A specialist maker of garden machines needs a satellite-guided robotic lawn mower for private lawns. Its dealers sell, set up and repair the machine. Their customers do not want a wire buried round the lawn, and their gardens have trees, toys, pets and slopes.

The mower must keep its place where branches hide part of the sky, see what stands around it, and feel a touch from any side. It stops when someone hits a clearly visible stop control, lifts it or tips it. It must survive driving into a root with all the push that its drive can give. The cutting height must be adjustable by phone. Dealers must be able to change blades, wheels and battery with ordinary hand tools.

It is a middle-priced product: unit cost matters, but so does a long service life. The maker assembles, machines, bends and welds in its own shop. It buys castings, mouldings, rubber, pressings, profiles, electronics and catalogue parts from outside.

| Need | Target or limit |
|---|---|
| Yearly volume | 5,000 |
| Length, width, height | at most 720, 500, 360 mm |
| Mass | at most 12.5 kg |
| Cutting width | at least 190 mm |
| Cutting height | 25 to 80 mm or wider |
| Speed | at least 0.4 m/s |
| Slope | 40% |
| Mowing on one charge | 4 h at a mean draw of 45 W |
| Protection | IP45, air from 5 to 40 °C |
| Blades at rest after a stop | within 2 s |
| Existing dock | two sprung pins 6 mm across, 64 mm apart, 146 mm above the lawn, 10 N each; 25.2 V, 2 A; position corrections at 868 MHz |

**Design reasoning**

## What the lawn asks of the machine

I plan for 11.3 kg, or 111 N.

- **Slope:** a 40% slope is 21.8°. Its pull is 111 × 0.371 = 41 N, and soft turf adds about 10 N.
- **Energy:** 45 W for 4 h is 180 Wh. The dock's 25.2 V suits six lithium-ion cells in series. Three such rows, 21.6 V and 8.7 Ah, would hold 188 Wh: only 8 Wh to spare, which the diode in the charging line and ageing would use up. I take four rows, 24 cells with 11.6 Ah, or 250 Wh.
- **Root:** I size the cutter's guard and slide for the drive's own peak push.

## Five choices that fix the layout

| Choice | Taken | Weighed against it | Why that loses |
|---|---|---|---|
| Drive | two driven rear wheels, two front casters | four driven wheels | two more gearmotors at 0.775 kg, and drive wheels heavier than the casters they replace, bring 11.3 kg over the limit of 12.5 kg |
| View all round | one camera under a convex mirror | four 1 W cameras | of the 45 W allowed, 3 W more would have to come off the cutter's 27 W |
| Cutter | three swinging 2.4 g blades | rigid bar, 220 × 40 × 2 mm | at 2,800 rpm the bar meets a stone with 24 J, a blade with 1 J |
| Height | cutter slides on upright rods | single 150 mm arm | 55 mm of travel would tilt the disc by 21° |
| Touch | whole outer shell floats | hinged front bumper | in a turn on the spot the tail corners swing about 260 mm from the axle's middle, unfelt |

A sealed tub and lid hold the battery and the boards. The battery lies between the wheel motors, the cutter 180 mm ahead of the axle, and the caster stems at 355 mm. A turning caster sweeps 65 mm round its stem. The stem is 191 mm from the cutter's axis and the guard reaches 121 mm, which leaves about 4.5 mm.

## Wheels that climb and push

A 224 mm wheel needs 51 / 2 × 0.112 = 2.9 N m on the slope, and 3.1 N m if the mower weighs 12.5 kg. A 90:1 gear would give 4 N m, but only 0.35 m/s on the 18 V of a nearly empty pack. The gearmotor therefore has 75:1 and gives 3.3 N m rated at 48 rpm on 24 V, or 0.56 m/s; on 18 V that is 0.42 m/s. Its 6.7 N m peak makes the push 2 × 6.7 / 0.112 = 120 N. The controller caps the speed at 0.47 m/s, so that a full pack makes no bump harder.

The wheel's middle is 34 mm outside the inner of two 6901 bearings, which lie 6 mm apart. With the whole weight on one wheel, the outer bearing carries 111 × 34 / 6 = 629 N, against a static rating of about 1.4 kN.

The shaft's flats, turning in plastic, would press with 6,700 / (2 × 20 × 3² / 2) = 37 MPa at peak torque. A steel hub with an 18 mm hexagon brings this down to about 5 MPa.

## Cutter and lift

The disc sits directly on an 88 W motor, 0.3 N m at 2,800 rpm. On level lawn the wheels draw about 8 W and the electronics 10 W, which leaves the cutter about 27 W of the 45 W. Each blade pulls on its pivot with 0.0024 × 293² × 0.0925 = 19 N.

The guard travels with the disc, and its skirt reaches 8 mm below the blades. In front it is a comb with gaps of about 4 mm. Gaps of 8 mm would keep out an adult's finger, but a toddler's, some 6 mm thick, would pass and meet the blades 11 mm in. A small child's finger and the intake of grass still have to be tested. A hand can still reach under the skirt, which hangs up to 82 mm above the lawn, and the usual warning does not close that gap. The hazard stays open: a skirt that stays low at the upper cutting heights has to be worked out before release.

A motor cup carries all this on two 10 mm rods. A 2:1 gear drives a screw of 2 mm pitch. The lift motor's 0.06 N m becomes 0.12 N m at the screw: 377 N without friction, about 100 N with it. The carriage weighs some 11 N. The screw holds the height without current.

At the root, 120 N acts up to 119.5 mm below the middle of the bushes. With the root dead ahead, each rod bends with at most 7.2 N m, or 73 MPa. At the comb's end, 95 mm off the middle, the nearer rod takes (95 + 60) / 120 = 1.29 times the push: 18.5 N m or 189 MPa, which hardened steel bears. The mower's 1.2 J on arrival can add to this; how much has to be worked out from the give of guard, cup and frame. Beams 22 mm deep stiffen the cup, and webs brace the lift frame's legs. The left rod can shift sideways in its sockets, so moulding scatter does not jam the slide.

## Keeping water out, letting touch in

Eighteen screws close the lid on a 4.5 mm foam cord, squeezed to 3 mm. A rubber bellows seals the moving cup, lip seals the wheel shafts, and O-rings the contacts and main switch. A membrane vent evens the pressure.

The shell stands on four rubber buffers. Magnets in shell, stop key and caster stems work Hall sensors inside, so none of these signals needs a wire through the wall. The casters drop 10 mm when the mower is lifted. Key, lift and tilt each clear a latch without the controller, and a relay then puts the motors on brake resistors.

## Materials and processes at 5,000 a year

This volume pays for moulds and press tools.

| Pieces | Material | Process | What it asks of the shape |
|---|---|---|---|
| Tub, battery tray | PP-GF30 | injection moulding | draft; slides for the tub's motor openings |
| Lid, sensor housing, mirror arms and holder | PC-ABS | injection moulding | even walls |
| Shell, wheels, guard, caster wheels | PP | injection moulding | ribs instead of thick walls |
| Top panel, bumper, console, stop key, hub caps | ASA, for sunlight | injection moulding | hidden gates |
| Dome, nose pod, control panel | PC | injection moulding | dome and pod polished |
| Motor mounts, cup, disc, lift frame, caster forks | PA6-GF30 | injection moulding | wheel-bearing seats bored afterwards |
| Treads | TPE | moulded over the wheels | parting between the lug rows |
| Lift gear, pinion | POM, PA6 | injection moulding | pin gate on the hub |
| Bellows | EPDM | compression moulding | folds that strip off a mandrel |
| Wheel hubs | 420 stainless | metal injection moulding | bore broached, then hardened |
| Cutter hub | 6061-T6 | turning | bore and seat in one chucking |
| Blades | 420 stainless | stamping, hardening, grinding | flat blank |
| Charging contacts; lift motor plate | nickel-plated brass; galvanised steel | stamping | constant thickness |
| Heat sink | 6063-T6 | extrusion, sawn | constant section |
| Caster stems, axles | 304 stainless | cold heading, turning | clip grooves turned, the stem's magnet pocket drilled |
| Gaskets, pads | foam | die cutting | flat |
| Display lens | acrylic | laser cutting | flat |
| Key spring, touch springs | 304 stainless | coiling | plain round wire |
| Circuit boards | FR4 | surface mounting | flat, with screw holes |

Motors, bearings, rods, bushes, lead screw, buffers, battery, cameras, antenna, computer module and fasteners are bought.

## Leads that must move

Leads run along both side walls, fenced off from the lift. The cutter's two leads hang in a loop between a tie on the tub and one on the cup, which takes up the 70 mm of travel. Leads to the lid have 150 mm to spare, so it can be laid aside while plugged in.

## Putting it together and taking it apart

1. Fit switch, contacts, casters and wheel drives to the tub.
2. Press in the lead screw, set the rods, lower the motor cup over them, then fit lift motor and frame.
3. Fit battery, tray and boards.
4. Build the lid with sensor head and controls; screw it down on its cord.
5. Fit guard, disc and wheels, then the shell.

A dealer changes a blade with one screw from below, and a wheel with one nut under its cap. The shell comes off with four screws. The battery also needs the 18 lid screws out and the motor board and tray removed: slow, but there is no hatch to leak.

## Check against the brief

| Target | Verdict |
|---|---|
| Volume | suits the processes |
| Size | met: about 640 × 450 × 323 mm, of 720 × 500 × 360 |
| Mass | not shown: the estimated 11.3 kg leave 1.2 kg for the brakes, the tail's lift signal and the low skirt; to be weighed with all three |
| Cutting width | met: 220 mm, of at least 190 |
| Cutting height | met: 20 to 90 mm, for 25 to 80 |
| Speed | to be tested: capped at 0.47 m/s, and 0.56 × 18 / 24 = 0.42 m/s when the pack is nearly empty |
| Slope | torque to be tested: 3.3 N m is little more than the 3.1 N m that the slope takes at 12.5 kg; grip on wet grass to be tested; standing still on it when off is missed |
| Charge | to be tested: 250 / 45 = 5.6 h with a new, full pack, and 250 × 0.8 × 0.93 / 45 = 4.1 h with one that has aged to 80% and that the diode lets fill to an estimated 93% |
| IP45, air temperature | to be tested; charging is locked outside 0 to 45 °C |
| Blade stop | to be tested; disc and blades alone need about 0.0006 × 293 / 2 = 0.09 N m of braking |
| Root at full push | rods bear the steady push; the blow on arrival to be worked out; cup, guard and frame to be tested |
| Dock | pins' spacing and height met, with 5 mm of play at each side; the contacts lie 33 mm behind the bumper's front, so the buyer must say how far the pins stand out; radio range to be tested |
| Keeping place and seeing under trees | to be tested |
| Stop when hit, lifted or tipped; touch from any side; height by phone | stop key visible: red, 68 × 44 mm, on top; missed when only the tail is lifted or only the dome or nose pod is touched; the rest to be tested |
| Hand tools for blades, wheels and battery | met; the battery is slow |
| Long service life | not shown: hours to be asked of the buyer, then pack, gearboxes and seals worked out |
| Cost | not costed; quotes needed before release |

Weak spots that I accept, unless a change is named:

- About 115 mm of grass stays uncut along a wall.
- A pack that ages to 80%, and that the diode lets fill to an estimated 93%, needs 180 / (0.8 × 0.93) = 242 Wh when new. The 250 Wh leave 3% in hand, so a pack that ages further, or works at 5 °C, can miss the 4 h. A transistor without the diode's drop must take its place, and lift the reserve to 250 × 0.8 / 180 − 1, or 11%.
- A bump at full speed carries 1.2 J, and the buffers store about 0.1 J before the shell meets the lid. They sense the touch; they do not cushion it.
- Dome and nose pod stand on the lid, so a low branch can strike them unfelt. How the wheels' current can report such a blow has to be worked out.
- If only the tail is lifted, the casters stay loaded and tilt alone must trip. It cannot trip below the slope's 21.8°, so the axle can rise some 120 mm first. The tail needs a lift signal of its own, which clears the latch whether hands raise the shell or the tub. The axle sits rigidly in the tub, so what this signal should sense has still to be worked out, and then tested.
- There is no parking brake, so the mower may creep on a slope when off. Each wheel motor needs a brake that closes without current and holds 4 N m at the wheel: straight downhill, 12.5 kg ask for 46 × 0.112 / 2 = 2.6 N m, and a mower that stands askew loads one wheel more. Only 9 mm lie between motor and battery, so a flat motor must make room for the brake, whose coil takes its power from the cutter's 27 W.
- The cutter's drivers cool only through their board's copper. I estimate 5 A without a pause, against 4 A rated; this needs testing.

The low skirt, the tail's lift signal, the wheel brakes, the sensing of a blow on dome or nose pod and the transistor in the diode's place are not in the model that follows; release waits for them all.

design.py (build123d, millimetres) builds the pieces and their assembly, and ends with product, the parts list, where each made piece names the folder of its shop programs. Its other words: bodies: what moves as one, the first standing still; joins: how the copies of a body hold; joints: a tree, each at 0 in the pose drawn; holds_by: the pair that keeps a setting, or hand, or load; lifted: off the floor for this move; stops: copies that meet at the end of a range; loops: pins that close a linkage; couples: gears, screws, belts and cables; rolls: how it runs on the floor; springs: their two ends; cables: drawn only; order: each copy with the way it comes from, and how far; show: about six seconds of the product at work; along: threaded on before the wire is fixed; flexes: a piece that bends as the hinge; slings: cloth or cord fast to two bodies; yearly: how many are made in a year; spec: the ratings, loads, sizes and flows of such a product; drives: what moves each axis; tools: tool points with their payload; unit: two parts of one bought reducer or screw. Part 1 of 4:

FILE: design.py
"""Wire-free robotic lawn mower. x to its right, y forward, z up, origin on the lawn under the drive axle."""
import functools
import math
from itertools import accumulate

from build123d import *


WALL = 3
DRAFT = 1  # degrees, on bosses and wells

# Drive wheels
WHEEL_R = 112  # over the lugs; also the height of the axle
WHEEL_FACE_X = 214
WHEEL_W = 44
TREAD_R, RIM_R, FACE_R = 103, 98, 95
LUGS, LUG_W, LUG_ROOT, LUG_TIP = 16, 21, 8, 4
TREAD_RIB_R, TREAD_RIB_W = 108, 4  # the rib that joins the two rows of lugs
SPOKES, SPOKE_W, SPOKE_TURN, LUG_TURN = 4, 36, 44, 7.5
SECTOR = [(31, 1), (80, 7), (89, 0)]  # radius, depth of the dished fields between the spokes
SLOT_FROM, SLOT_TO, SLOT_W, SLOT_DEEP = 46, 80, 9, 3.5
CAP_R, CAP_H = 31, 5
WELL_R, WELL_DEEP, HUB_L = 27, 14, 20  # nut well and hub
HEX, HEX_FLANGE_D, HEX_FLANGE_T, HEX_DRAFT = 18, 25, 2.5, 0.55  # the steel hub that drives the wheel
CAP_BEAD, CAP_BEAD_Z = 0.4, -5

# Skin. Each row crosses the right half from the ground up and in: foot of the wall, shoulder, brow, seam with the top panel,
# slope of the hump, valley, edge of the opening; then the flare of the lip, the blend at shoulder and brow, and the share of
# the slope that the ledge covers. The rows are the control points of cubic splines from the tail round to the nose.
SKIN = [
    ((0, -176, 100), (0, -158, 234), (0, -145, 245), (0, -112, 245), (0, -103, 246), (0, -90, 247), (0, -70, 249), 6, 3, 0.9),
    ((42, -176, 100), (43, -158, 234), (43, -145, 245), (40, -112, 245), (35, -103, 246), (30, -90, 247), (19, -70, 249), 6, 3, 0.9),
    ((66, -176, 100), (66, -158, 234), (65, -145, 245), (62, -113, 245), (56, -103, 246), (49, -91, 247), (31, -69, 249), 6, 3, 0.9),
    ((83, -176, 100), (80, -159, 225), (79, -149, 236), (76, -124, 238), (73, -116, 239), (69, -107, 240), (39, -68, 249), 6, 3, 0.9),
    ((110, -176, 100), (107, -159, 227), (105, -150, 237), (100, -127, 241), (91, -119, 241), (83, -111, 240), (46, -65, 249), 6, 3, 0.9),
    ((161, -175, 100), (153, -159, 231), (146, -149, 241), (134, -125, 247), (111, -111, 244), (89, -98, 240), (55, -61, 249), 6, 3, 0.8),
    ((206, -163, 101), (190, -145, 233), (178, -135, 243), (160, -103, 250), (127, -90, 247), (94, -78, 240), (64, -53, 249), 6, 3, 0.7),
    ((226, -121, 102), (206, -102, 234), (196, -95, 245), (171, -67, 257), (135, -59, 251), (98, -51, 240), (72, -38, 249), 5, 4, 0.5),
    ((224, -65, 88), (210, -56, 241), (201, -53, 254), (174, -32, 271), (140, -26, 263), (101, -21, 239), (75, -12, 248), 3, 6, 0.3),
    ((222, 1, 68), (211, 3, 254), (200, 3, 265), (177, 14, 279), (143, 15, 268), (103, 15, 239), (74, 21, 246), 3, 6, 0.3),
    ((218, 62, 52), (209, 63, 235), (199, 63, 248), (176, 67, 263), (144, 66, 258), (103, 63, 238), (73, 62, 244), 3, 7, 0.3),
    ((214, 110, 48), (205, 106, 200), (194, 109, 221), (175, 112, 238), (141, 109, 242), (102, 105, 237), (73, 102, 242), 3, 9, 0.3),
    ((211, 139, 46), (198, 133, 167), (187, 138, 196), (170, 143, 220), (138, 141, 230), (103, 139, 236), (75, 136, 241), 3, 9, 0.3),
    ((196, 162, 46), (182, 157, 166), (172, 159, 194), (153, 162, 218), (128, 163, 227), (104, 164, 235), (80, 163, 241), 4, 5, 0.5),
    ((192, 213, 49), (174, 206, 189), (163, 206, 203), (146, 203, 218), (126, 204, 225), (107, 205, 234), (86, 207, 241), 3, 3, 0.6),
    ((193, 282, 51), (173, 275, 196), (164, 273, 207), (150, 270, 216), (132, 269, 223), (111, 267, 230), (89, 265, 238), 2, 3, 0.8),
    ((186, 348, 52), (169, 340, 195), (160, 333, 205), (147, 326, 212), (126, 319, 219), (105, 315, 225), (82, 310, 234), 0, 3, 0.9),
    ((150, 405, 52), (137, 394, 189), (128, 386, 198), (115, 376, 204), (98, 366, 211), (83, 360, 218), (61, 351, 226), 0, 3, 0.8),
    ((81, 442, 52), (75, 432, 184), (69, 423, 194), (61, 411, 199), (53, 402, 206), (43, 394, 213), (32, 383, 219), 0, 3, 0.7),
    ((0, 449, 52), (0, 440, 183), (0, 432, 192), (0, 421, 198), (0, 412, 204), (0, 403, 210), (0, 392, 217), 0, 3, 0.7),
]
LIP_H, LIP_ROOT, LIP_END = 9, 17, 15  # the lip along the hem runs out at this row, where the bumper begins
SHELL_T, PANEL_T, LEDGE_T, SEAM = 3.4, 3, 2.8, 0.5
OPENING_LIP, VALLEY_BLEND = 5, 12
ARCH_Y, ARCH_R = 4, 128
ARCH_FRONT, ARCH_REAR = (138, 35), [(-131, 105), (-146, 99), (-152, 92)]  # y, z
BAND_W, BAND_PROUD = 9, 1.4  # the raised band round each arch
SCOOP = [(68, 186, -0.8), (76, 172, 1.2), (84, 160, 1.3), (100, 154, 1.1), (125, 152, 0.5), (152, 151, -0.5)]  # height, rear end and depth of the scoop in each flank
SCOOP_L = 75
REAR_FIELD = [(57, 212), (80, 202), (143, 201), (145, 135), (76, 137), (52, 165)]  # x, z of the sunk field in the tail
REAR_FIELD_DEEP, REAR_FIELD_R = 1.2, 12
TILES, TILE_PITCH, TILE_W, TILE_H, TILE_Z = 8, 15.6, 14, 16, 186
PANEL_SCREWS = [(30, -101), (100, -114), (164, 8), (143, 160), (130, 260), (66, 392)]
POSTS = [(140, -92), (128, 314)]
BUFFER_D, BUFFER_H, BUFFER_PLATE, BUFFER_TAPPED = 15, 30, 2, 5  # the rubber buffers on which the shell floats
BUFFER_SOCKET = 1.8  # depth of the hexagonal sockets that keep their plates from turning
FLOAT = 5  # working travel of the shell each way
SHELL_MAGNETS = [(0, -84, 227.5), (0, 398, 183)]
MAGNET_D, MAGNET_H = 8, 4  # north pole down
BUMP_OFFSET = 4  # each sensor lies inboard of its magnet, so that a bump strengthens one signal and weakens the other

# Bumper: height, where it begins along the flank, where the bevel of its end meets its face, and how far it stands off the shell; the last row is the top of its chamfer
BUMPER = [(50, 287, 298, 10), (66, 288, 299, 10), (80, 291, 303, 10), (91, 296, 311, 10), (99, 303, 325, 10), (109, 316, 326, -1.5)]
BUMPER_SLOTS, BUMPER_SLOT_PITCH, BUMPER_SLOT_W, BUMPER_SLOT_TOP = 10, 20, 9, 76
BUMPER_SCREWS, BUMPER_SCREW_Z = (20, 60), 88
FLANK_SCREW, FLANK_HOLE_DEEP = (330, 75), 6.8  # y, z

# Dome and sensor head
TEARDROP = [(70, 0), (77, 16), (120, 46), (185, 69), (250, 76), (315, 62), (351, 34), (364, 0)]  # y, half width
TEARDROP_Z, TEARDROP_TALL = 212, 1.46  # its axis, and height over half width
DOME_T, DOME_FLANGE = 2.3, 3.5
DOME_SCREWS = [(0, 66), (56, 133), (81, 245), (35, 355)]
HOUSING_IN, HOUSING_TOP = 9, 267
HOUSING_SCREWS, HOUSING_BOSS_Z = [(0, 140), (26, 300)], 254
LENS_Y, LENS_PLATE = 256, (40, 44)
ARM_TURN, ARM_T = 35, 2.4
ARM_OUT = [(25, 0), (29, 12), (35, 27), (32, 41), (22, 48), (10, 49)]  # radius, height over the housing
ARM_IN = [(18, 0), (23, 13), (29, 27), (27, 38), (20, 43), (10, 45)]
MIRROR_R, MIRROR_Z = 14, 312
POD_W, POD_H, POD_Y, POD_Z = 48, 24, 386, 243
LAMP_AT, LAMP_TURN, LAMP_LEAN, LAMP_L, LAMP_H = (53, 306, 246), 20, 0.42, 26, 20
CAMERA_Z, CAMERA_HOLE_X, ANTENNA_Y, PLUG_HOLE = 252, 15, 192, 14

# Controls
PANEL_W, PANEL_Y, PANEL_Z = 118, (-3, 62), 240
LENS_W, LENS_L, LENS_R, LENS_T, SCREEN_Y = 46, 34, 2, 2, 31
LED_X, LED_PITCH = 42, 11
KEY_W, KEY_L, KEY_Y, KEY_TOP = 68, 44, -29, 251
KEY_PIVOT_Y, KEY_FLANGE_Z, KEY_SWING, KEY_MAGNET_Z = -76, 232.5, 3.5, 228  # the key is hinged at its rear and swings by degrees
KEY_ARM_X, KEY_ARM_T, KEY_PIN_D, KEY_PIN_L, KEY_POST = 26, 3, 3.8, 6, (20, -18)
TOUCH_D, TOUCH_WIRE = 7, 0.4  # the springs that sense a finger on the four right-hand symbols
SPRING_D, SPRING_WIRE = 15, 1
CONSOLE_W, CONSOLE_Y, CONSOLE_Z = 122, (-60, -2), 237
CONSOLE_SCREW = (50, -30)

# Sealed body
TUB = [(106, -138, 22), (106, -68, 16), (128, -46, 14), (128, 262, 24), (101, 292, 24), (101, 384, 24), (58, 412, 30)]  # x, y, corner radius
TUB_DRAFT = 1.5
RIM_Z, FLOOR_Z, KEEL_Z, STEP_Y = 160, 112, 64, 52
FLANGE_W, GROOVE_W, GROOVE_DEEP, CORD_D = 7.6, 5.2, 3, 4.5
LID_SCREWS = [(0, -150), (78, -150), (118, -112), (140, -42), (140, 42), (140, 146), (140, 250), (113, 348), (95, 402), (0, 424)]
LID_PLAY, LID_HOLE, LID_DATUM = 1.1, 5.6, 146  # round the spigot; the screws' holes, but for the close pair at this y that places the lid
LID_Z, DECK_Z = 180, 224.5
SPINE = [(72, -102, 20), (88, -40, 40), (88, 258, 40), (68, 322, 60), (44, 359, 20), (14, 372, 25)]
HATCH_W, HATCH_Y = 50, (268, 290)
BULKHEAD_Y, LOOM_Z = 262, 203  # the wall that keeps the head's leads from the cutter, and the height at which they are tied
GUARD_X, GUARD_Y, GUARD_Z = 123, (84, 250), 66
TAIL_RAMP, SKID_X, SKID_Y = (-96, 16), 78, -126
VENT_AT, VENT_D, VENT_PATCH = (0, 380), 22, 28
SWITCH_AT, SWITCH_D, SWITCH_DEEP, SWITCH_TAB_X, SWITCH_TAB_L = (-80, -62), 19, 30, 4.75, 7
FENCE_X, FENCE_Y, FENCE_TOP = 88, (66, 232), 148
TIE_POST, TIE_Z, TIE_BAR = (-60, 250), 149, (12, 3)  # where the cutter's leads are tied, and the bar that they are tied to
GASKET_T, GASKET_GAP, GASKET_W = 3, 2, 5  # closed-cell EPDM foam: free, squeezed, width
RING_CORD, RING_GROOVE = 1.5, (2.05, 1.15)  # O-rings, and their grooves' width and depth

# Wheel drives
GEARMOTOR_D, GEARMOTOR_L, GEARMOTOR_X, GEARMOTOR_PCD, PILOT_D = 42, 105, 153, 35, 25
AXLE_D, AXLE_END_D, AXLE_FLATS = 12, 10, 8
PAD_X, PAD_R, MOUNT_SCREW_R, MOUNT_T = 137, 24, 36, 3.5

# Battery and boards
BATTERY, BATTERY_Y, BATTERY_Z = (78, 130, 72), -22, 70
TRAY_LEGS, TRAY_FOOT_Z = [(54, -85), (54, 40)], 80
BATTERY_PAD, BATTERY_PAD_Y, BATTERY_PAD_GAP = (70, 16, 4), 54, 2.8
BAY_RIBS, BAY_TOP, SIDE_PAD_Z = (-25, 0, 25), 95, 81
BOARD_T, BOARD_CORNER, BOARD_HOLE, SMALL_BOARD_HOLE = 1.6, 2, 3.2, 2.4
MOTOR_BOARD, MOTOR_BOARD_Y, MOTOR_BOARD_Z = (140, 124), -29, 154
MOTOR_BOARD_HOLES = [(x, y) for x in (-65, 0, 65) for y in (-36, 36)]
COMPUTER, COMPUTER_Y, COMPUTER_Z, COMPUTER_HOLES = (100, 72), 304, 129, (46, 32)
DISPLAY = (42, 31, 4)
DISPLAY_BOARD, DISPLAY_BOARD_Z, DISPLAY_HOLES = (102, 50), 228, (28.5, 20.5)
HALL_BOARD, HALL_HOLE_X, HALL_SENSOR_Y = (40, 18), 15.5, 3
LIFT_BOARD, LIFT_BOARD_Z, LIFT_HOLE_X = (168, 18), 153, 48
CONTACT_X, CONTACT_Y, CONTACT_PIN_Y, CONTACT_TAIL = 32, 398, 388, 382
CONTACT_FACE, CONTACT_TOP, CONTACT_W, CONTACT_T, CONTACT_BEND = 424, 158, 14, 1, 2
CONTACT_HOLE, CONTACT_PIN_HOLE, TERMINAL_PAD, SPACER_D = 4.2, 3.6, 1, 6

# Sockets, in each board's own coordinates
FRONT_SOCKETS = {"charge": -62, "cutter": -44, "cutter Hall": -28, "lift": -12, "home": 20, "nose": 38, "computer": 58}
REAR_SOCKETS, WHEEL_SOCKET_Y = {"battery": -24, "pack": -40}, -3
TOP_SOCKETS = {"display": (22, 42), "stop": (4, -50), "rear Hall": (20, -50)}
LIFT_SOCKETS = {"nose": 16, "front Hall": -12}
HEAD_SOCKETS = {"left lamp": (-25, -28), "front camera": (-12, -28), "panoramic camera": (2, -28), "antenna": (15, -28), "right lamp": (25, -28)}
COMPUTER_SOCKET_Y, DISPLAY_SOCKET = -12, (0, -20)

# Cutter and its lift
CUTTER_Y, CUT_R = 180, 110
CUT_H, CUT_RANGE = 50, (20, 90)
BLADES, BLADE_L, BLADE_W, BLADE_T, BLADE_PIVOT_R = 3, 35, 18, 0.6, 83
BLADE_HOLE, BLADE_BEVEL, BLADE_CORNER = 6, 15, 1
DISC_R, DISC_SEAT, HUB_PCD = 93, 8, 27
HUB_R, HUB_FLANGE, HUB_BOSS_R, HUB_H, HUB_PILOT_R, HUB_SCREW_Z, SHAFT_D = 18, 7, 10, 18, 6, 13, 8
SHIELD_R, SHIELD_SCREW_R, SHIELD_RIM, SKIRT_DROP = 117, 33.5, 4, 8  # the skirt reaches this far under the blades
COMB_TEETH, COMB_PITCH, COMB_R, COMB_T = 33, 3.25, 121, 3.2  # the pitch in degrees; it leaves gaps of 4 mm
CUP_R, CUP_FLOOR, CUP_TOP = 39, 30, 124  # heights over the blades
CUTTER_MOTOR_D, CUTTER_MOTOR_L, CUTTER_PCD, CUTTER_RING_D = 57, 55, 38, 47
TIE_TAB_X, TIE_TAB_Y = -9, 56
BEAM_X, BEAM_DEEP, BEAM_END = 61.5, 22, 36
COLLAR_R, CUFF, FOLDS, FOLD_R, BELLOWS_T = 45.5, 5, 5, 57, 1.2
GROMMET_R, GROMMET_LIP, GROMMET_GRIP = 48, 2, 0.4  # the opening in the tub's floor, and the bellows' lower end that is buttoned into it
HOOK_R, HOOK_LIP, HOOK_W, HOOK_DROP = 47.1, 1.2, 4, 4.4
ROD_X, ROD_Y, ROD_D, ROD_FLOAT = 60, 118, 10, 0.8  # the left rod is free to find its place sideways
LEAD_Y, LEAD_PITCH, NUT_PCD = 93, 2, 16
MODULE, GEAR_TEETH, PINION_TEETH, GEAR_Z, GEAR_W, BACKLASH = 1, 42, 21, 121.5, 5, 0.25
RAM_HOLES, RAM_HOLE_D, RAM_PCD = 3, 3, 14.5  # in the gear's web, over the outer ring of the lead screw's bearing, for the pins of the press
LIFT_MOTOR_Z, LIFT_PLATE_T, LIFT_PLATE_HOLE, LIFT_MOTOR_HOLE = 133, 1.5, 19, 8.5
LIFT_DOWEL, LIFT_DOWEL_D = (-7, 14.5), 3
ROD_Z, BUSH_D, BUSH_L = (110.5, 218.5), 14, 25
FRAME_LEGS, FRAME_FOOT_Z = [(74, 86), (74, 150)], 128
HOME_AT = (36, LEAD_Y, 127)

# Casters
CASTER_X, CASTER_Y, TRAIL = 76, 355, 25
CASTER_R, CASTER_W = 40, 32
CROWN_Z, TOWER_Z, TOWER_R, FORK_IN, FORK_OUT = 85, (100, 132), 13.3, 18.3, 21.6
PIN_D, PIN_HEAD_D, PIN_HEAD_H, CLIP_D, CLIP_GROOVE, PIN_END = 7.96, 12, 2, 7, 0.95, 3  # a sliding fit in bearings 608
STEM_HOLE, AXLE_HOLE, CLIP_PLAY = 7.91, 8.15, 0.4
CASTER_DROP, STEM_END, STEM_MAGNET = 10, 5, (5, 3)  # a caster falls by its weight when the mower is lifted; its magnet has the south pole up
TOWER_CAP_H = 24

BEARINGS = {"608": (8, 12.5, 22, 7), "625": (5, 8.5, 16, 5), "6901": (12, 15.8, 24, 6)}  # bore, inner ring, outside, width
PILOT = {2.2: 1.75, 2.9: 2.3, 3.5: 2.8, 4.2: 3.3}  # holes for thread-forming screws
PRESS, SEAT_LAND = 0.06, 2.8
CLEAR = {2.2: 2.6, 2.9: 3.4, 3.5: 4, 4.2: 4.8}

INNER_FLOOR = FLOOR_Z + WALL
DOME_Z = DECK_Z + GASKET_GAP
LIFT_MOTOR_X = -MODULE * (GEAR_TEETH + PINION_TEETH) / 2
FRAME_Z = CUT_RANGE[1] + CUP_TOP
BATTERY_TOP = BATTERY_Z + BATTERY[2]
TRAY_Z = BATTERY_TOP + BATTERY_PAD_GAP
BUFFER_Z = RIM_Z + WALL
POST_TOP = BUFFER_Z + BUFFER_H + WALL
HALL_PLACES = [(0, y - way * HALL_SENSOR_Y, top - 7.5, way) for y, top, way in ((KEY_Y, DECK_Z, 1), (SHELL_MAGNETS[0][1] + BUMP_OFFSET, DECK_Z, -1), (SHELL_MAGNETS[1][1] - BUMP_OFFSET, LID_Z, 1))]
UP = Vector(0, 0, 1)


def tan(degrees):
    return math.tan(math.radians(degrees))


def both(places):
    """The places on the right, and their mirror images on the left."""
    return [(side * x, *rest) for x, *rest in places for side in ((1, -1) if x else (1,))]


def around(radius, count, start=0):
    return [(radius * math.cos(a := math.radians(start + k * 360 / count)), radius * math.sin(a)) for k in range(count)]


def turned(profile, at=(0, 0)):
    """A body of revolution about an upright axis, from (radius, z) corners."""
    face = Face(Wire.make_polygon([(r, 0, z) for r, z in profile]))
    return Pos(*at) * Solid.revolve(face, 360, Axis.Z)


def peg(at, d, root, tip, draft=DRAFT):
    """An upright boss, well or core pin: d across at its root, narrowing toward its tip."""
    return turned([(0, root), (d / 2, root), (d / 2 - abs(tip - root) * tan(draft), tip), (0, tip)], at[:2])


def bore(at, d, mouth, end, lead=0.5):
    """A plain upright hole with a lead-in at its mouth."""
    way = math.copysign(1, end - mouth)
    return turned([(0, mouth), (d / 2 + lead, mouth), (d / 2, mouth + way * lead), (d / 2, end), (0, end)], at[:2])


def pilot(at, screw, mouth, end):
    """The drafted hole for a thread-forming screw, with its lead-in."""
    way, r, lean = math.copysign(1, end - mouth), PILOT[screw] / 2, abs(end - mouth) * tan(0.6) / 2
    return turned([(0, mouth), (r + lean + 0.4, mouth), (r + lean, mouth + way * 0.4), (r - lean, end), (0, end)], at[:2])


def pocket(at, d, mouth, end):
    """A drafted pocket with its lead-in, d across at its bottom."""
    way, wide = math.copysign(1, end - mouth), d / 2 + abs(end - mouth) * tan(0.55)
    return turned([(0, mouth), (wide + 0.4, mouth), (wide, mouth + way * 0.4), (d / 2, end), (0, end)], at[:2])


def seat(at, d, mouth, end):
    """A drafted lead that ends in a straight land, which grips a bearing of diameter d."""
    way, r = math.copysign(1, end - mouth), (d - PRESS) / 2
    wide = r + (abs(end - mouth) - SEAT_LAND) * tan(1)
    return turned([(0, mouth), (wide + 0.4, mouth), (wide, mouth + way * 0.4), (r, end - way * SEAT_LAND), (r, end), (0, end)], at[:2])


def ring_groove(at, d, mouth, way):
    """The groove in a flat face for an O-ring of inside diameter d."""
    (w, deep), r = RING_GROOVE, (d + RING_CORD) / 2
    return turned([(r - w / 2, mouth), (r + w / 2, mouth), (r + w / 2, mouth + way * deep), (r - w / 2, mouth + way * deep)], at)


def outline(corners, grow=0.0, z=0.0):
    """A closed polygon through (x, y, corner radius), anticlockwise, grown outward."""
    arcs = []
    for k, (x, y, r) in enumerate(corners):
        p, before, after = Vector(x, y, z), Vector(*corners[k - 1][:2], z), Vector(*corners[(k + 1) % len(corners)][:2], z)
        a, b = (p - before).normalized(), (after - p).normalized()
        turn, half = math.copysign(1, a.cross(b).Z), (b - a).normalized()
        centre, radius = p + half * (r / abs(a.cross(half).Z)), r + turn * grow
        arcs.append([centre + way * radius for way in (a.cross(UP) * turn, -half, b.cross(UP) * turn)])
    return Wire([edge for k, arc in enumerate(arcs) for edge in (Edge.make_three_point_arc(*arc), Edge.make_line(arc[2], arcs[(k + 1) % len(arcs)][0]))])


def closed(half):
    """The whole polygon, from its right half."""
    return [*half, *((-x, y, r) for x, y, r in half[::-1])]


def oblong(w, l, r, at=(0, 0)):
    return [(at[0] + i * w / 2, at[1] + j * l / 2, r) for i, j in ((1, -1), (1, 1), (-1, 1), (-1, -1))]


def tiers(corners, *levels):
    """A solid through the outline at each (growth, z)."""
    return Solid.make_loft([outline(corners, grow, z) for grow, z in levels], ruled=True)


def drafted(corners, root, tip, grow=0.0, draft=DRAFT):
    """The outline at its root, narrowing toward its tip."""
    return tiers(corners, (grow, root), (grow - abs(tip - root) * tan(draft), tip))


def rib(a, b, t, root, tip, draft=0.5):
    """An upright rib from a to b, t thick at its root."""
    a, b = Vector(*a), Vector(*b)
    along = (b - a).normalized()
    across, less = along.cross(UP), abs(tip - root) * tan(draft)
    level = lambda cut, z: Wire.make_polygon([end + along * (way * cut) + across * (side * (t / 2 - cut)) + UP * z for end, way, side in ((a, 1, 1), (b, -1, 1), (b, -1, -1), (a, 1, -1))])
    return Solid.make_loft([level(0, root), level(less, tip)], ruled=True)


def hexagon(across, at=(0, 0), r=1):
    return [(at[0] + x, at[1] + y, r) for x, y in around(across / math.sqrt(3), 6)]


def buffer_socket(at, floor, way):
    """The room for a buffer's hexagonal plate, with its lead-in."""
    return tiers(hexagon(BUFFER_D, at), (0.15, floor), (0.2, floor + way * (BUFFER_SOCKET - 0.5)), (0.7, floor + way * BUFFER_SOCKET))


def prism(points, way):
    return Solid.extrude(Face(Wire.make_polygon(points)), way)


# ---------------------------------------------------------------- the skin

STEPS = 3 * (len(SKIN) - 1)


def row_at(u):
    """The skin's row at u, from 0 at the tail to the last row's number at the nose."""
    flip = lambda row: [Vector(-p[0], p[1], p[2]) if isinstance(p, tuple) else p for p in row]
    rows = [flip(SKIN[1]), *([Vector(p) if isinstance(p, tuple) else p for p in row] for row in SKIN), flip(SKIN[-2])]
    k = min(max(int(u), 0), len(SKIN) - 2)
    t = u - k
    a, b, c, d = (1 - t) ** 3 / 6, (3 * t**3 - 6 * t * t + 4) / 6, (-3 * t**3 + 3 * t * t + 3 * t + 1) / 6, t**3 / 6
    return [p * a + q * b + r * c + s * d for p, q, r, s in zip(*rows[k : k + 4])]


def blended(before, corner, after, size):
    """Start, middle and end of the blend at a corner."""
    a, b = corner + (before - corner).normalized() * size, corner + (after - corner).normalized() * size
    return [a, (a + b + corner * 2) / 4, b]


def inset(before, corner, after, along, by):
    """The corner of the inner face."""
    a, b = along.cross(corner - before).normalized(), along.cross(after - corner).normalized()
    return corner - (a + b) * (by / (1 + a.dot(b)))


@functools.cache
def sections(u):
    """The cuts through shell and top panel at u, each as a chain of bands: two points for a ruled band, three for a curved one."""
    foot, shoulder, brow, seam, slope, valley, edge, flare, blend, share = row_at(u)
    along = [(b - a).normalized() for a, b in zip(row_at(u - 0.01)[:7], row_at(u + 0.01)[:7])]
    out, rise = along[0].cross(UP).normalized(), (shoulder - foot) / (shoulder - foot).Z
    inward, in_edge = UP.cross(along[3]).normalized(), UP.cross(along[6]).normalized()
    hem, root = foot + out * (flare if u < LIP_END else 0), foot + rise * LIP_ROOT
    crest, near = hem + rise * LIP_H, seam + (brow - seam).normalized() * 6
    top = lambda t: seam * (1 - t) ** 2 + slope * (2 * t * (1 - t)) + valley * (t * t)
    ledge = [seam + inward * 0.2, top(share / 2), top(share)]
    hem_in, near_in = hem - out * SHELL_T, inset(brow, near, seam, along[3], SHELL_T)
    crest_in, root_in = inset(hem, crest, root, along[0], SHELL_T), inset(crest, root, shoulder, along[0], SHELL_T)
    shoulder_in, brow_in = inset(root, shoulder, brow, along[1], SHELL_T), inset(shoulder, brow, seam, along[2], SHELL_T)
    shell = [[hem], blended(hem, crest, root, 2.5), blended(crest, root, shoulder, 2.5), blended(root, shoulder, brow, blend), blended(shoulder, brow, seam, blend), [seam],
             [p - UP * (PANEL_T + SEAM) for p in ledge], [p - UP * (PANEL_T + SEAM + LEDGE_T) for p in ledge[::-1]], [near_in],
             blended(near_in, brow_in, shoulder_in, 0.7 * blend), blended(brow_in, shoulder_in, root_in, 0.7 * blend), [root_in], [crest_in], [hem_in]]
    brim, drop = edge - in_edge * 1.5 + UP * 0.5, edge + in_edge - UP * OPENING_LIP
    hump = [seam + inward * SEAM + UP * (SEAM * (slope - seam).normalized().Z), top(0.35), top(0.7)]
    size = min(VALLEY_BLEND, (top(0.76) - valley).length, 0.6 * (brim - valley).length)
    hollow = blended(top(0.7), valley, brim, size)
    panel = [hump, hollow, blended(valley, brim, drop, 2.5), [drop], [drop - in_edge * 2.4], [brim - in_edge * 1.4 - UP * PANEL_T], *([p - UP * PANEL_T for p in run[::-1]] for run in (hollow, hump))]
    chain = lambda runs: [band for k, run in enumerate(runs) for band in ([run] if len(run) > 1 else []) + [[run[-1], runs[(k + 1) % len(runs)][0]]]]
    return chain(shell), chain(panel)


def ring(points):
    """A curve through points from tail to nose, square to the middle plane at both ends."""
    ends = [Vector(0, p.Y, p.Z) for p in (points[0], points[-1])]
    ways = [Vector(points[1].X, 0, 0), Vector(-points[-2].X, 0, 0)]
    return Edge.make_spline([ends[0], *points[1:-1], ends[1]], ways, parameters=list(range(len(points))), scale=False)


def swept(chains):
    """The solid through one chain of bands at each step from tail to nose, and its mirror image."""
    faces = []
    for band in zip(*chains):
        rings = [Wire([ring(points)]) for points in zip(*band)]
        faces += Shell.make_loft(rings, ruled=len(rings) == 2).faces()
    return Solid(Shell([*faces, *(face.mirror(Plane.YZ) for face in faces)])).fix()


@functools.cache
def skin(which):
    return swept([sections(k / 3)[which] for k in range(STEPS + 1)])


def wall_at(u, z, off=0.0):
    """The point of the shell's wall at u and height z, stood off from it."""
    at = lambda v: (row := row_at(v))[0] + (row[1] - row[0]) * ((z - row[0].Z) / (row[1] - row[0]).Z)
    return at(u) + (at(u + 0.01) - at(u - 0.01)).cross(UP).normalized() * off


def wall_where(axis, value, z, low, high):
    """The u between low and high at which the wall passes a value of X or Y."""
    rising = getattr(wall_at(high, z), axis) > getattr(wall_at(low, z), axis)
    for _ in range(24):
        middle = (low + high) / 2
        low, high = (middle, high) if (getattr(wall_at(middle, z), axis) < value) == rising else (low, middle)
    return low


def nose_y(x, z):
    return wall_at(wall_where("X", abs(x), z, 16, len(SKIN) - 1), z).Y


@functools.cache
def on_panel(x, y):
    """The plane that touches the top panel above (x, y)."""
    point, normal = max(skin(1).find_intersection_points(Axis((max(abs(x), 0.01), y, 0), UP)), key=lambda hit: hit[0].Z)
    side = math.copysign(1, x)
    return Plane((x, y, point.Z), z_dir=(side * normal.X, normal.Y, normal.Z))


def under_panel(body, at, depth):
    """What lies of the body more than depth under the top panel's face."""
    plane = on_panel(*at[:2])
    return body.split(Plane(plane.origin - UP * depth, z_dir=plane.z_dir), keep=Keep.BOTTOM)


def well_floor(at):
    """Where a boss of the top panel stands in its well in the shell."""
    return round(on_panel(*at).origin.Z) - 14


def arch(grow=0.0):
    top = [(ARCH_Y + (ARCH_R + grow) * math.cos(a), WHEEL_R + (ARCH_R + grow) * math.sin(a)) for a in map(math.radians, (4, 90, 168))]
    rear = [(y - grow, z + grow) for y, z in ARCH_REAR]
    at = lambda p: Vector(150, *p)
    corners = [rear[-1], (rear[-1][0] - 5, 0), (ARCH_FRONT[0] + 3 + grow, 0), (ARCH_FRONT[0] + grow, ARCH_FRONT[1]), top[0]]
    edges = [Edge.make_three_point_arc(*map(at, top)), Edge.make_spline([at(p) for p in (top[2], *rear)], [Vector(0, -0.2, -1), Vector(0, -1, -1)])]
    return Solid.extrude(Face(Wire([*edges, *(Edge.make_line(at(p), at(q)) for p, q in zip(corners, corners[1:]))])), (200, 0, 0))


def arch_band():
    """It follows the right arch, and runs out into the lip at both ends."""
    on_circle = [((ARCH_Y + ARCH_R * math.cos(a), WHEEL_R + ARCH_R * math.sin(a)), (math.cos(a), math.sin(a))) for a in map(math.radians, range(4, 169, 12))]
    (y0, z0), (y1, z1) = ARCH_FRONT, on_circle[0][0]
    stations = [*(((y0 + (y1 - y0) * (z - z0) / (z1 - z0), z), (1, 0)) for z in (58, 76, 98)), *on_circle, ((-122, 135), (-1, 0.2)), ((-126, 116), (-1, 0.3))]
    wires, out = [], Vector(1, 0, 0)
    for k, ((y, z), (dy, dz)) in enumerate(stations):
        proud = BAND_PROUD if 0 < k < len(stations) - 1 else -0.6
        at = lambda w: Vector(0, y + dy * w, z + dz * w)
        edge, crest = (p + out * wall_at(wall_where("Y", p.Y, p.Z, 6, 14), p.Z).X for p in (at(-2), at(BAND_W)))
        foot = at(BAND_W + 4) + out * max(point.X for point, _ in skin(0).find_intersection_points(Axis(at(BAND_W + 4), out)))
        crest.X = min(crest.X, foot.X + 2)
        wires.append(Wire.make_polygon([edge - out * 2.2, edge + out * proud, crest + out * proud, foot - out * 1.1, edge + (crest - edge) * 0.7 - out * 2.2]))
    return Solid.make_loft(wires)


def scoop():
    """The room that the right flank's scoop takes: deepest at its rounded corner, running out forward and upward."""
    wires = []
    for z, y, deep in SCOOP:
        at = lambda ahead, off: wall_at(wall_where("Y", y + ahead, z, 11, 16), z, off)
        floor = [at(ahead, -deep * share + 0.6 * (1 - share)) for ahead, share in ((-4, 0), (6, 1), *((SCOOP_L * t, 1.1 - 1.1 * t) for t in (0.25, 0.5, 0.75, 1)))]
        back = [floor[-1], floor[-1] + Vector(25, 0, 0), floor[0] + Vector(10, 0, 0), floor[0]]
        wires.append(Wire([Edge.make_spline(floor, parameters=[0, 0.15, 0.3, 0.55, 0.8, 1]), *(Edge.make_line(a, b) for a, b in zip(back, back[1:]))]))
    return Solid.make_loft(wires)


def tail_layer(points, depth):
    """What lies behind a face that runs depth under the tail's wall, within the outline (x, z, corner radius)."""
    us = [k / 2 for k in range(-12, 13)]
    rails = [Edge.make_spline([(p := wall_at(abs(u), z, -depth)) - Vector(2 * p.X * (u < 0), 0, 0) for u in us], parameters=us) for z in (120, 222)]
    block = Solid.extrude(Face(Plane.XZ.offset(220) * outline(points)), (0, 80, 0))
    return min(block.split(Face.make_surface_from_curves(*rails), keep=Keep.ALL), key=lambda s: s.center().Y)


def along_y(body, x, y, z):
    """An upright body laid so that its axis points forward from (x, y, z)."""
    return Location((x, y, z), (-90, 0, 0)) * body


def screw_land(x):
    """The flat inside the nose on which a bumper screw's head bears."""
    return round(nose_y(abs(x) + 3, BUMPER_SCREW_Z + 3) - SHELL_T - 0.1, 1)


def nose_openings(reach=480):
    """Screw holes for the bumper, and the windows for the dock's pins."""
    holes = [along_y(peg((0, 0), CLEAR[2.2], -0.5, reach - screw_land(x), -0.5), x, screw_land(x), BUMPER_SCREW_Z) for x, in both((x,) for x in BUMPER_SCREWS)]
    return holes + [along_y(drafted(oblong(16, 22, 4), 0, reach - 430, draft=-1), x, 430, CONTACT_TOP - 12) for x in (-CONTACT_X, CONTACT_X)]


def flank_place(side):
    """Where a screw holds the bumper's end: on the shell's wall, with z square to it and outward."""
    y, z = FLANK_SCREW
    u = wall_where("Y", y, z, 13, 18)
    point, out = wall_at(u, z), (wall_at(u + 0.01, z) - wall_at(u - 0.01, z)).cross(wall_at(u, z + 1) - wall_at(u, z))
    return Plane((side * point.X, point.Y, z), z_dir=(side * out.X, out.Y, out.Z))


@functools.cache
def make_shell(drilled=True):
    deep = PANEL_T + SEAM + LEDGE_T / 2
    with BuildPart() as shell:
        add(skin(0))
        band, hollow = arch_band(), scoop()
        add([band, band.mirror(Plane.YZ)])
        add([arch(), arch().mirror(Plane.YZ), hollow, hollow.mirror(Plane.YZ)], mode=Mode.SUBTRACT)
        # The sunk field in the tail, with its row of tiles
        field = [(x, z, REAR_FIELD_R) for x, z in REAR_FIELD[::-1]]
        add(tail_layer(closed(field), REAR_FIELD_DEEP), mode=Mode.SUBTRACT)
        add([tail_layer(oblong(TILE_W, TILE_H, 1, ((k - (TILES - 1) / 2) * TILE_PITCH, TILE_Z)), REAR_FIELD_DEEP + 0.5) for k in range(TILES)], mode=Mode.SUBTRACT)
        # Wells for the panel's bosses and for the rubber buffers
        screws, posts = both(PANEL_SCREWS), both(POSTS)
        add([under_panel(peg(p, 14, well_floor(p) - 2.5, 300, -DRAFT), p, deep) for p in screws])
        add([under_panel(peg(p, 22, POST_TOP - WALL - BUFFER_SOCKET, 300, -DRAFT), p, deep) for p in posts])
        add([peg(p, 9.4, well_floor(p), 300, -DRAFT) for p in screws] + [peg(p, 17, POST_TOP, 300, -DRAFT) for p in posts] + [buffer_socket(p, POST_TOP - WALL, -1) for p in posts], mode=Mode.SUBTRACT)
        add([peg(p, CLEAR[3.5], well_floor(p) - 3, well_floor(p) + 1, 0) for p in screws] + [bore(p, 4.5, POST_TOP - WALL, POST_TOP + 1) for p in posts], mode=Mode.SUBTRACT)
        # Seats for the bumper's screws
        for x, in both((x,) for x in BUMPER_SCREWS):
            y, z = screw_land(x), BUMPER_SCREW_Z
            level = lambda half, height, back: Wire.make_polygon([(x - half, back(-half), height), (x + half, back(half), height), *((x + v, nose_y(x + v, height) - 1.2, height) for v in (half, -half))])
            add(Solid.make_loft([level(3.1, z - 3.5, lambda v: y), level(3.2, z + 3.5, lambda v: y - 0.08), level(3.6, z + 45, lambda v: nose_y(x + v, z + 45) - 2.7)], ruled=True))
        add(nose_openings(), mode=Mode.SUBTRACT)
        if drilled:
            add([flank_place(side).location * peg((0, 0), CLEAR[2.2], 1, -5, 0) for side in (1, -1)], mode=Mode.SUBTRACT)
    return shell.part


@functools.cache
def make_top_panel():
    with BuildPart() as panel:
        add(skin(1))
        # Screw bosses, and pockets for the magnets that report a bump
        screws = both(PANEL_SCREWS)
        add([under_panel(peg(p, 7, well_floor(p), 300, -DRAFT), p, PANEL_T / 2) for p in screws])
        add([under_panel(peg(p, MAGNET_D + 3.4, p[2], 300, -DRAFT), p, PANEL_T / 2) for p in SHELL_MAGNETS])
        add([pilot(p, 3.5, well_floor(p), well_floor(p) + 11.1) for p in screws], mode=Mode.SUBTRACT)
        add([bore(p, MAGNET_D + 0.1, p[2], p[2] + MAGNET_H, 0.3) for p in SHELL_MAGNETS], mode=Mode.SUBTRACT)
        add([under_panel(peg(p, MAGNET_D - 1, p[2], 300), p, PANEL_T + 0.3) for p in SHELL_MAGNETS], mode=Mode.SUBTRACT)
    return panel.part


def nose_curve(z, start, off):
    """Points round the nose at height z, from y = start on the right flank to the same on the left."""
    first, last = wall_where("Y", start, z, 13, 17), len(SKIN) - 1
    right = [wall_at(first + (last - first) * k / 12, z, off) for k in range(13)]
    return [*right, *(Vector(-p.X, p.Y, p.Z) for p in right[-2::-1])]


def nose_body(off):
    """All that lies within the nose's wall, stood off from it."""
    levels = [nose_curve(z, 262, off) for z in (30, 130)]
    return Solid.make_loft([Wire([Edge.make_spline(p, parameters=list(range(len(p)))), Edge.make_line(p[-1], p[0])]) for p in levels], ruled=True)


def cushion(wall=0.0):
    """The bumper's outer body, or the room in it."""
    wires, flip = [], lambda p: Vector(-p.X, p.Y, p.Z)
    for k, (z, start, crease, off) in enumerate(BUMPER):
        top = k == len(BUMPER) - 1
        z, off = z - wall * (1.3 if top else 0.4), off - wall * (not top)
        run, dive = nose_curve(z, crease + 0.5 * wall, off), nose_curve(z, start + 0.5 * wall, -2 - wall)[0]
        wires.append(Wire([Edge.make_line(dive, run[0]), Edge.make_spline(run, parameters=list(range(len(run)))), Edge.make_line(run[-1], flip(dive)), Edge.make_line(flip(dive), dive)]))
    return Solid.make_loft(wires[:-1]).fuse(Solid.make_loft(wires[-2:], ruled=True))


def bumper_slots(back=380, front=480):
    top, half = BUMPER_SLOT_TOP, BUMPER_SLOT_W / 2
    xs = [(k - (BUMPER_SLOTS - 1) / 2) * BUMPER_SLOT_PITCH for k in range(BUMPER_SLOTS)]
    return [prism([(x - half - 1, back, 40), (x + half + 1, back, 40), (x + half, back, top), (x - half, back, top)], (0, front - back, 0)) for x in xs]


@functools.cache
def make_bumper(drilled=True):
    screws = [(x, nose_y(x, BUMPER_SCREW_Z), BUMPER_SCREW_Z) for x, in both((x,) for x in BUMPER_SCREWS)]
    flanks = [flank_place(side) for side in (1, -1)]
    with BuildPart() as bumper:
        add(cushion())
        add(cushion(2.8), mode=Mode.SUBTRACT)
        # Screw bosses in the nose and a rib in each end
        add([along_y(peg((0, 0), 5.6, 8.6, -4), *p) for p in screws])
        for place in flanks:
            foot, out = Vector(*tuple(place.origin)[:2]), Vector(*tuple(place.z_dir)[:2]).normalized()
            add(rib(foot - out * 8, foot + out * 12, 4.8, BUMPER[-1][0], FLANK_SCREW[1] - 4) & cushion(1.4))
        add(nose_body(0.04), mode=Mode.SUBTRACT)
        add([along_y(peg((0, 0), PILOT[2.2], -4, 7.2, 0), *p) for p in screws] + bumper_slots(), mode=Mode.SUBTRACT)
        if drilled:
            r = PILOT[2.2] / 2
            add([place.location * turned([(0, -1), (r, -1), (r, FLANK_HOLE_DEEP), (0, FLANK_HOLE_DEEP + r / tan(59))]) for place in flanks], mode=Mode.SUBTRACT)
    return bumper.part


# ---------------------------------------------------------------- dome, sensor head and controls


def fair(points):
    """A curve from the middle plane back to it, square to it at both ends."""
    run = [0, *accumulate((b - a).length for a, b in zip(points, points[1:]))]
    return Edge.make_spline(points, [Vector(1, 0, 0), Vector(-1, 0, 0)], parameters=run, scale=False)


def teardrop_line(less):
    """The right half of the teardrop's plan, drawn in by less."""
    line = fair([Vector(w, y) for y, w in TEARDROP])
    points = [line.position_at(t) + UP.cross(line.tangent_at(t)) * less for t in ((1 - math.cos(math.pi * k / 20)) / 2 for k in range(21))]
    return fair([Vector(0, points[0].Y), *points[1:-1], Vector(0, points[-1].Y)])


def teardrop_plan(less, z):
    line = teardrop_line(less)
    return Pos(0, 0, z) * Face(Wire([line, line.mirror(Plane.YZ)]))


@functools.cache
def teardrop_face(less):
    """The upper half of the teardrop drawn in by less, through its meridians."""
    line = teardrop_line(less)
    plan = [line.position_at(0.006 + 0.988 * (1 - math.cos(math.pi * k / 24)) / 2) for k in range(25)]
    meridian = lambda a: Edge.make_spline([Vector(p.X * math.cos(a), p.Y, TEARDROP_Z + TEARDROP_TALL * p.X * math.sin(a)) for p in plan], parameters=list(range(25)))
    return Shell.make_loft([Wire([meridian(math.pi * k / 16)]) for k in range(17)]).face()


def teardrop(less, low, high=400):
    """The teardrop drawn in by less, between two heights."""
    block = Solid.make_box(200, 400, high - low, Plane((-100, 0, low)))
    return min(block.split(teardrop_face(less), keep=Keep.ALL), key=lambda s: s.bounding_box(optimal=False).size.Y)


def nose_window(front=400):
    return along_y(drafted(oblong(38, 17, 2), 0, front - 340, draft=-1), 0, 340, POD_Z)


@functools.cache
def make_dome():
    lugs = both(DOME_SCREWS)
    with BuildPart() as dome:
        add(teardrop(0, DOME_Z + 1))
        extrude(teardrop_plan(-DOME_FLANGE + 1, DOME_Z), WALL, dir=UP)
        with Locations(*[(x, y, DOME_Z + WALL / 2) for x, y in lugs]):
            Cylinder(4, WALL)
        add(teardrop(DOME_T, DOME_Z - 1), mode=Mode.SUBTRACT)
        with Locations(*[(x, y, DOME_Z + WALL / 2) for x, y in lugs]):
            Cylinder(CLEAR[2.9] / 2, WALL, mode=Mode.SUBTRACT)
        add(nose_window(), mode=Mode.SUBTRACT)
    return dome.part


def make_dome_gasket():
    with BuildPart() as gasket:  # drawn into the dome by its squeeze
        extrude(teardrop_plan(0, 0), GASKET_T, dir=UP)
        extrude(teardrop_plan(GASKET_W, 0), GASKET_T, dir=UP, mode=Mode.SUBTRACT)
    return gasket.part


def make_nose_pod():
    shape = oblong(POD_W, POD_H, 4)
    with BuildPart() as pod:
        add(along_y(tiers(shape, (0.7, -44), (0, -1.2), (-1.2, 0)), 0, POD_Y, POD_Z))
        add(along_y(tiers(shape, (-1.3, -45), (-2, -2)), 0, POD_Y, POD_Z), mode=Mode.SUBTRACT)
        add(teardrop(-0.03, DOME_Z - 1), mode=Mode.SUBTRACT)
    return pod.part


def lamp_place(side):
    x, y, z = LAMP_AT
    return Plane((side * x, y, z), x_dir=UP, z_dir=(side * math.cos(math.radians(LAMP_TURN)), math.sin(math.radians(LAMP_TURN)), 0)).location


def housing_windows(reach=20):
    """For the two lamps, and for the plug of the front camera's lead."""
    corners = [(lamp_place(1) * Pos(i * LAMP_H / 2, j * (LAMP_L / 2 + 1.2), -2.5 - i * LAMP_LEAN * LAMP_H / 2)).position for i, j in ((1, 1), (-1, 1), (-1, -1), (1, -1))]
    lamp = prism([Vector(LAMP_AT[0] - 22, p.Y, p.Z) for p in corners], (22 + reach, 0, 0))
    return [lamp, lamp.mirror(Plane.YZ), along_y(peg((0, 0), PLUG_HOLE, 0, 25 + reach, -1), 0, 335, POD_Z)]

def arm_place(side):
    """An arm's outline lies in its own XY plane: x out from the lens, y up."""
    way = Vector(side * math.sin(math.radians(ARM_TURN)), -math.cos(math.radians(ARM_TURN)), 0)
    return Plane((0, LENS_Y, HOUSING_TOP), x_dir=way, z_dir=way.cross(UP)).location


ARM_TENON = (ARM_IN[0][0] + 1.5, ARM_OUT[0][0] - 1.5)


@functools.cache
def make_sensor_housing():
    roof = HOUSING_TOP - 2.5
    with BuildPart() as housing:
        add(teardrop(HOUSING_IN, DECK_Z, HOUSING_TOP))
        add(teardrop(HOUSING_IN + 2.1, DECK_Z - 1, roof), mode=Mode.SUBTRACT)
        # Bosses for the lid's screws and the panoramic camera
        screws, camera = both(HOUSING_SCREWS), both([(CAMERA_HOLE_X, LENS_Y)])
        add([peg(p, 6.6, roof, HOUSING_BOSS_Z) for p in screws] + [peg(p, 6.6, roof, CAMERA_Z) for p in camera])
        add([pilot(p, 2.9, HOUSING_BOSS_Z, roof) for p in screws] + [pilot(p, 2.9, CAMERA_Z, roof) for p in camera], mode=Mode.SUBTRACT)
        # The sunk field round the lens, its opening, and the mortises of the two arms
        add(drafted(oblong(*LENS_PLATE, 4, (0, LENS_Y + 9)), HOUSING_TOP + 1, HOUSING_TOP - 0.4, draft=10) & Solid.make_box(60, 40, 9, Plane((-30, LENS_Y - 12, roof))), mode=Mode.SUBTRACT)
        add(peg((0, LENS_Y), 19, HOUSING_TOP + 1, roof - 1, 10), mode=Mode.SUBTRACT)
        mortise = Solid.make_box(ARM_TENON[1] - ARM_TENON[0] + 0.1, 5, ARM_T + 0.1, Plane((ARM_TENON[0] - 0.05, -4, -ARM_T / 2 - 0.05)))
        add([arm_place(side) * mortise for side in (1, -1)] + housing_windows(), mode=Mode.SUBTRACT)
    return housing.part


def make_mirror_arm():
    with BuildPart() as arm:
        with BuildSketch():
            with BuildLine():
                Spline(*ARM_OUT)
                Line(ARM_OUT[-1], ARM_IN[-1])
                Spline(*ARM_IN[::-1])
                Polyline(ARM_IN[0], (ARM_TENON[0], 0), (ARM_TENON[0], -2.5), (ARM_TENON[1], -2.5), (ARM_TENON[1], 0), ARM_OUT[0])
            make_face()
        extrude(amount=ARM_T / 2, both=True)
    return arm.part


def make_mirror_holder():
    with BuildPart() as holder:
        add(turned([(0, 0), (MIRROR_R, 0), (MIRROR_R, 1.8), (MIRROR_R - 3, 3.6), (0, 3.6)]))
        with PolarLocations(ARM_IN[-1][0] + 5, 2, -90 - ARM_TURN, 2 * ARM_TURN, endpoint=True):
            Box(10, ARM_T + 0.1, 10, mode=Mode.SUBTRACT)
    return holder.part


def make_mirror():
    with BuildPart() as mirror_:
        with BuildSketch(Plane.XZ):
            with BuildLine():
                RadiusArc((9.5, 0), (0, -6.5), 10.5)
                Polyline((0, -6.5), (0, 0), (9.5, 0))
            make_face()
        revolve()
    return mirror_.part


def make_lamp():
    with BuildPart() as lamp:
        add(drafted(oblong(LAMP_H - 0.06, LAMP_L, 2), -11, 12, draft=0))
        face = Plane((0, 0, -0.5), z_dir=(LAMP_LEAN, 0, 1))
        split(bisect_by=face, keep=Keep.BOTTOM)
        split(bisect_by=face.offset(-5), keep=Keep.TOP)
        with Locations(face):
            Box(10, 11, 2)
    return lamp.part


def make_panoramic_camera():
    with BuildPart() as camera:  # lens mount M12 x 0.5
        with BuildSketch():
            RectangleRounded(38, 24, 2)
            with GridLocations(2 * CAMERA_HOLE_X, 0, 2, 1):
                Circle(1.6, mode=Mode.SUBTRACT)
        extrude(amount=-BOARD_T)
        add(turned([(0, 0), (8, 0), (8, 6), (6, 6), (6, 9), (7.5, 9), (7.5, 14), (5, 14), (4, 13), (0, 13.6)]))
        with Locations((0, 0, -BOARD_T - 1.5)):
            Box(12, 8, 3)
    return camera.part


def make_front_camera():
    with BuildPart() as camera:  # colour camera and depth sensor side by side, looking along z
        add(drafted(oblong(POD_W - 4.1, POD_H - 4.1, 2), 0, -2, draft=0))
        add(drafted(oblong(36, 15, 2), -2, -30, draft=0))
        with GridLocations(20, 0, 2, 1):
            Cylinder(5, 3, mode=Mode.SUBTRACT)
    return camera.part


def make_antenna():
    with BuildPart() as antenna:
        add(drafted(oblong(36, 36, 4), 0, -8, draft=0))
        add(peg((0, 0), 58, -8, -9, 0))
        add(drafted(oblong(26, 26, 1), -9, -12, draft=0))
    return antenna.part


LEDS = [(side * LED_X, SCREEN_Y + (k - 1.5) * LED_PITCH) for side in (1, -1) for k in range(4)]
TOUCH_KEYS = LEDS[:4]  # start, home, next and OK
TOUCH_L = CONSOLE_Z - DISPLAY_BOARD_Z - BOARD_T


def make_control_panel():
    with BuildPart() as panel:
        with BuildSketch(Plane.XY.offset(CONSOLE_Z)):
            with Locations((0, sum(PANEL_Y) / 2)):
                RectangleRounded(PANEL_W, PANEL_Y[1] - PANEL_Y[0], 9)
            with Locations(DOME_SCREWS[0]):
                Circle(6.5, mode=Mode.SUBTRACT)
        extrude(amount=PANEL_Z - CONSOLE_Z)
        chamfer(panel.faces().sort_by(Axis.Z)[-1].edges(), 0.8)
        add(drafted(oblong(LENS_W + 0.2, LENS_L + 0.2, LENS_R, (0, SCREEN_Y)), CONSOLE_Z, PANEL_Z, draft=-3), mode=Mode.SUBTRACT)
        # Four touch keys and four indicators, thinned from behind to glow
        add([peg(p, 5.5, PANEL_Z, PANEL_Z - 0.3, 45) for p in LEDS] + [peg(p, 4, CONSOLE_Z, PANEL_Z - 1.4, 3) for p in LEDS], mode=Mode.SUBTRACT)
    return panel.part


def make_display_lens():
    with BuildPart() as lens:
        with BuildSketch():
            RectangleRounded(LENS_W, LENS_L, LENS_R)
        extrude(amount=LENS_T)
    return lens.part


def make_display():
    with BuildPart() as display:
        Box(*DISPLAY, align=(Align.CENTER, Align.CENTER, Align.MIN))
        with Locations((0, 0, DISPLAY[2])):
            Box(37, 27, 0.6, mode=Mode.SUBTRACT)
    return display.part


def make_touch_spring():
    return washer(TOUCH_D - 2 * TOUCH_WIRE, TOUCH_D, TOUCH_L)


KEY_ROOF = KEY_TOP - 2.5


def make_stop_key():
    shape, z, tail = oblong(KEY_W, KEY_L, 4, (0, KEY_Y)), KEY_FLANGE_Z, KEY_Y - KEY_L / 2
    swing = math.radians(KEY_SWING)
    post_end = z + ((KEY_POST[1] + 2 - KEY_PIVOT_Y) * math.sin(swing) - (z - DECK_Z)) / math.cos(swing)
    with BuildPart() as key:
        add(drafted(shape, z, KEY_TOP, draft=2))
        fillet(key.faces().sort_by(Axis.Z)[-1].edges(), 2.2)
        with Locations((0, KEY_Y, z + 1)):  # ears that the console holds down
            Box(KEY_W + 6, KEY_L - 12, 2)
        add(drafted(shape, z, KEY_ROOF, -2.3, 2), mode=Mode.SUBTRACT)
        # Two arms with the pins of the hinge
        for side in (1, -1):
            x = side * KEY_ARM_X
            add([rib((x, KEY_PIVOT_Y - 2), (x, tail + 2.1), KEY_ARM_T, z, end) for end in (z + 1.7, z - 5)])
            add(rib((x, tail + 1.2), (x, tail + 14), 1.7, KEY_ROOF, z - 5))
            with Locations(Location((x + side * (KEY_ARM_T + KEY_PIN_L - 1) / 2, KEY_PIVOT_Y, z), (0, 90, 0))):
                Cylinder(KEY_PIN_D / 2, KEY_PIN_L + 1)
        # The posts that stop on the lid, and the magnet's pocket, which guides the spring
        add([peg(p, 4, post_end, KEY_ROOF, -0.6) for p in both([KEY_POST])] + [peg((0, KEY_Y), SPRING_D - 2 * SPRING_WIRE - 0.6, KEY_ROOF, KEY_MAGNET_Z)])
        add([pocket((0, KEY_Y), MAGNET_D + 0.1, KEY_MAGNET_Z, KEY_MAGNET_Z + MAGNET_H), peg((0, KEY_Y), MAGNET_D - 1, KEY_MAGNET_Z, KEY_ROOF)], mode=Mode.SUBTRACT)
    return key.part


def make_key_spring():
    with BuildPart() as spring:
        Cylinder(SPRING_D / 2, KEY_ROOF - DECK_Z, align=(Align.CENTER, Align.CENTER, Align.MIN))
        Cylinder(SPRING_D / 2 - SPRING_WIRE, KEY_ROOF - DECK_Z, align=(Align.CENTER, Align.CENTER, Align.MIN), mode=Mode.SUBTRACT)
    return spring.part


def make_console():
    (rear, front), inner, outer, back = CONSOLE_Y, KEY_ARM_X - 5.5, KEY_ARM_X + KEY_PIN_L + 5, KEY_PIVOT_Y - 7.5
    lobe = [(inner, rear, 3), (inner, back, 4), (outer, back, 4), (outer, rear, 3)]  # closes the key's hinge
    shape, screws = closed([*lobe, (CONSOLE_W / 2, rear, 12), (CONSOLE_W / 2, front, 12)]), both([CONSOLE_SCREW])
    with BuildPart() as console:
        add(tiers(shape, (0.4, DECK_Z), (0, CONSOLE_Z - 1), (-1, CONSOLE_Z)))
        add(drafted(shape, DECK_Z, KEY_FLANGE_Z + 2, -2, 2), mode=Mode.SUBTRACT)
        add([peg(p, 11, CONSOLE_Z - 1, DECK_Z) for p in screws])
        add([peg(p, 7, CONSOLE_Z, DECK_Z + 2.5) for p in screws] + [peg(p, CLEAR[2.9], DECK_Z, CONSOLE_Z, 0) for p in screws], mode=Mode.SUBTRACT)
        add(drafted(oblong(KEY_W + 1, KEY_L + 1.2, 4.3, (0, KEY_Y + 0.2)), KEY_FLANGE_Z + 2, CONSOLE_Z, draft=-1), mode=Mode.SUBTRACT)
    return console.part


# ---------------------------------------------------------------- drive wheels: z points outward from the wheel's face


def wheel_fields(under=0.0):
    """The dished fields between the spokes, or the wall that lies under them."""
    (r0, d0), (r1, d1), (r2, _) = SECTOR
    top = -1 if under else 0
    dish = turned([(r0 - under / 2, top), (r0 - under / 2, -d0 - under), (r1 + 0.4 * under, -d1 - under), (r2 + 1.4 * under + top, top)])
    half = SPOKE_W / 2 - 1.7 * under
    spoke = prism([(-100, y, z) for y, z in ((half - 0.55, 1), (half + 0.55 * 14, -14), (-half - 0.55 * 14, -14), (0.55 - half, 1))], (200, 0, 0))
    return dish.cut(spoke, Rot(0, 0, 90) * spoke).solids()


def wheel_slots(under=0.0):
    """The ramped slot in each spoke, or the wall that lies under it."""
    slope = math.degrees(math.atan((SLOT_DEEP - 0.4) / (SLOT_TO - SLOT_FROM)))
    shape = oblong(SLOT_TO - SLOT_FROM, SLOT_W - 1.5, SLOT_W / 2 - 1, ((SLOT_TO - SLOT_FROM) / 2, 0))
    slot = Pos(SLOT_FROM, 0, -0.4) * Rot(0, slope, 0) * tiers(shape, (under * 0.8, -under), (under * 0.8 + 1.4, 5 - under))
    slot = slot.split(Plane.XY.offset(-1 if under else 0), keep=Keep.BOTTOM)
    return [Rot(0, 0, k * 360 / SPOKES) * slot for k in range(SPOKES)]


def wheel_rim():
    return [(FACE_R - 0.1, 0), (FACE_R, -1.5), (RIM_R - 0.6, -1.5), (RIM_R, -WHEEL_W)]
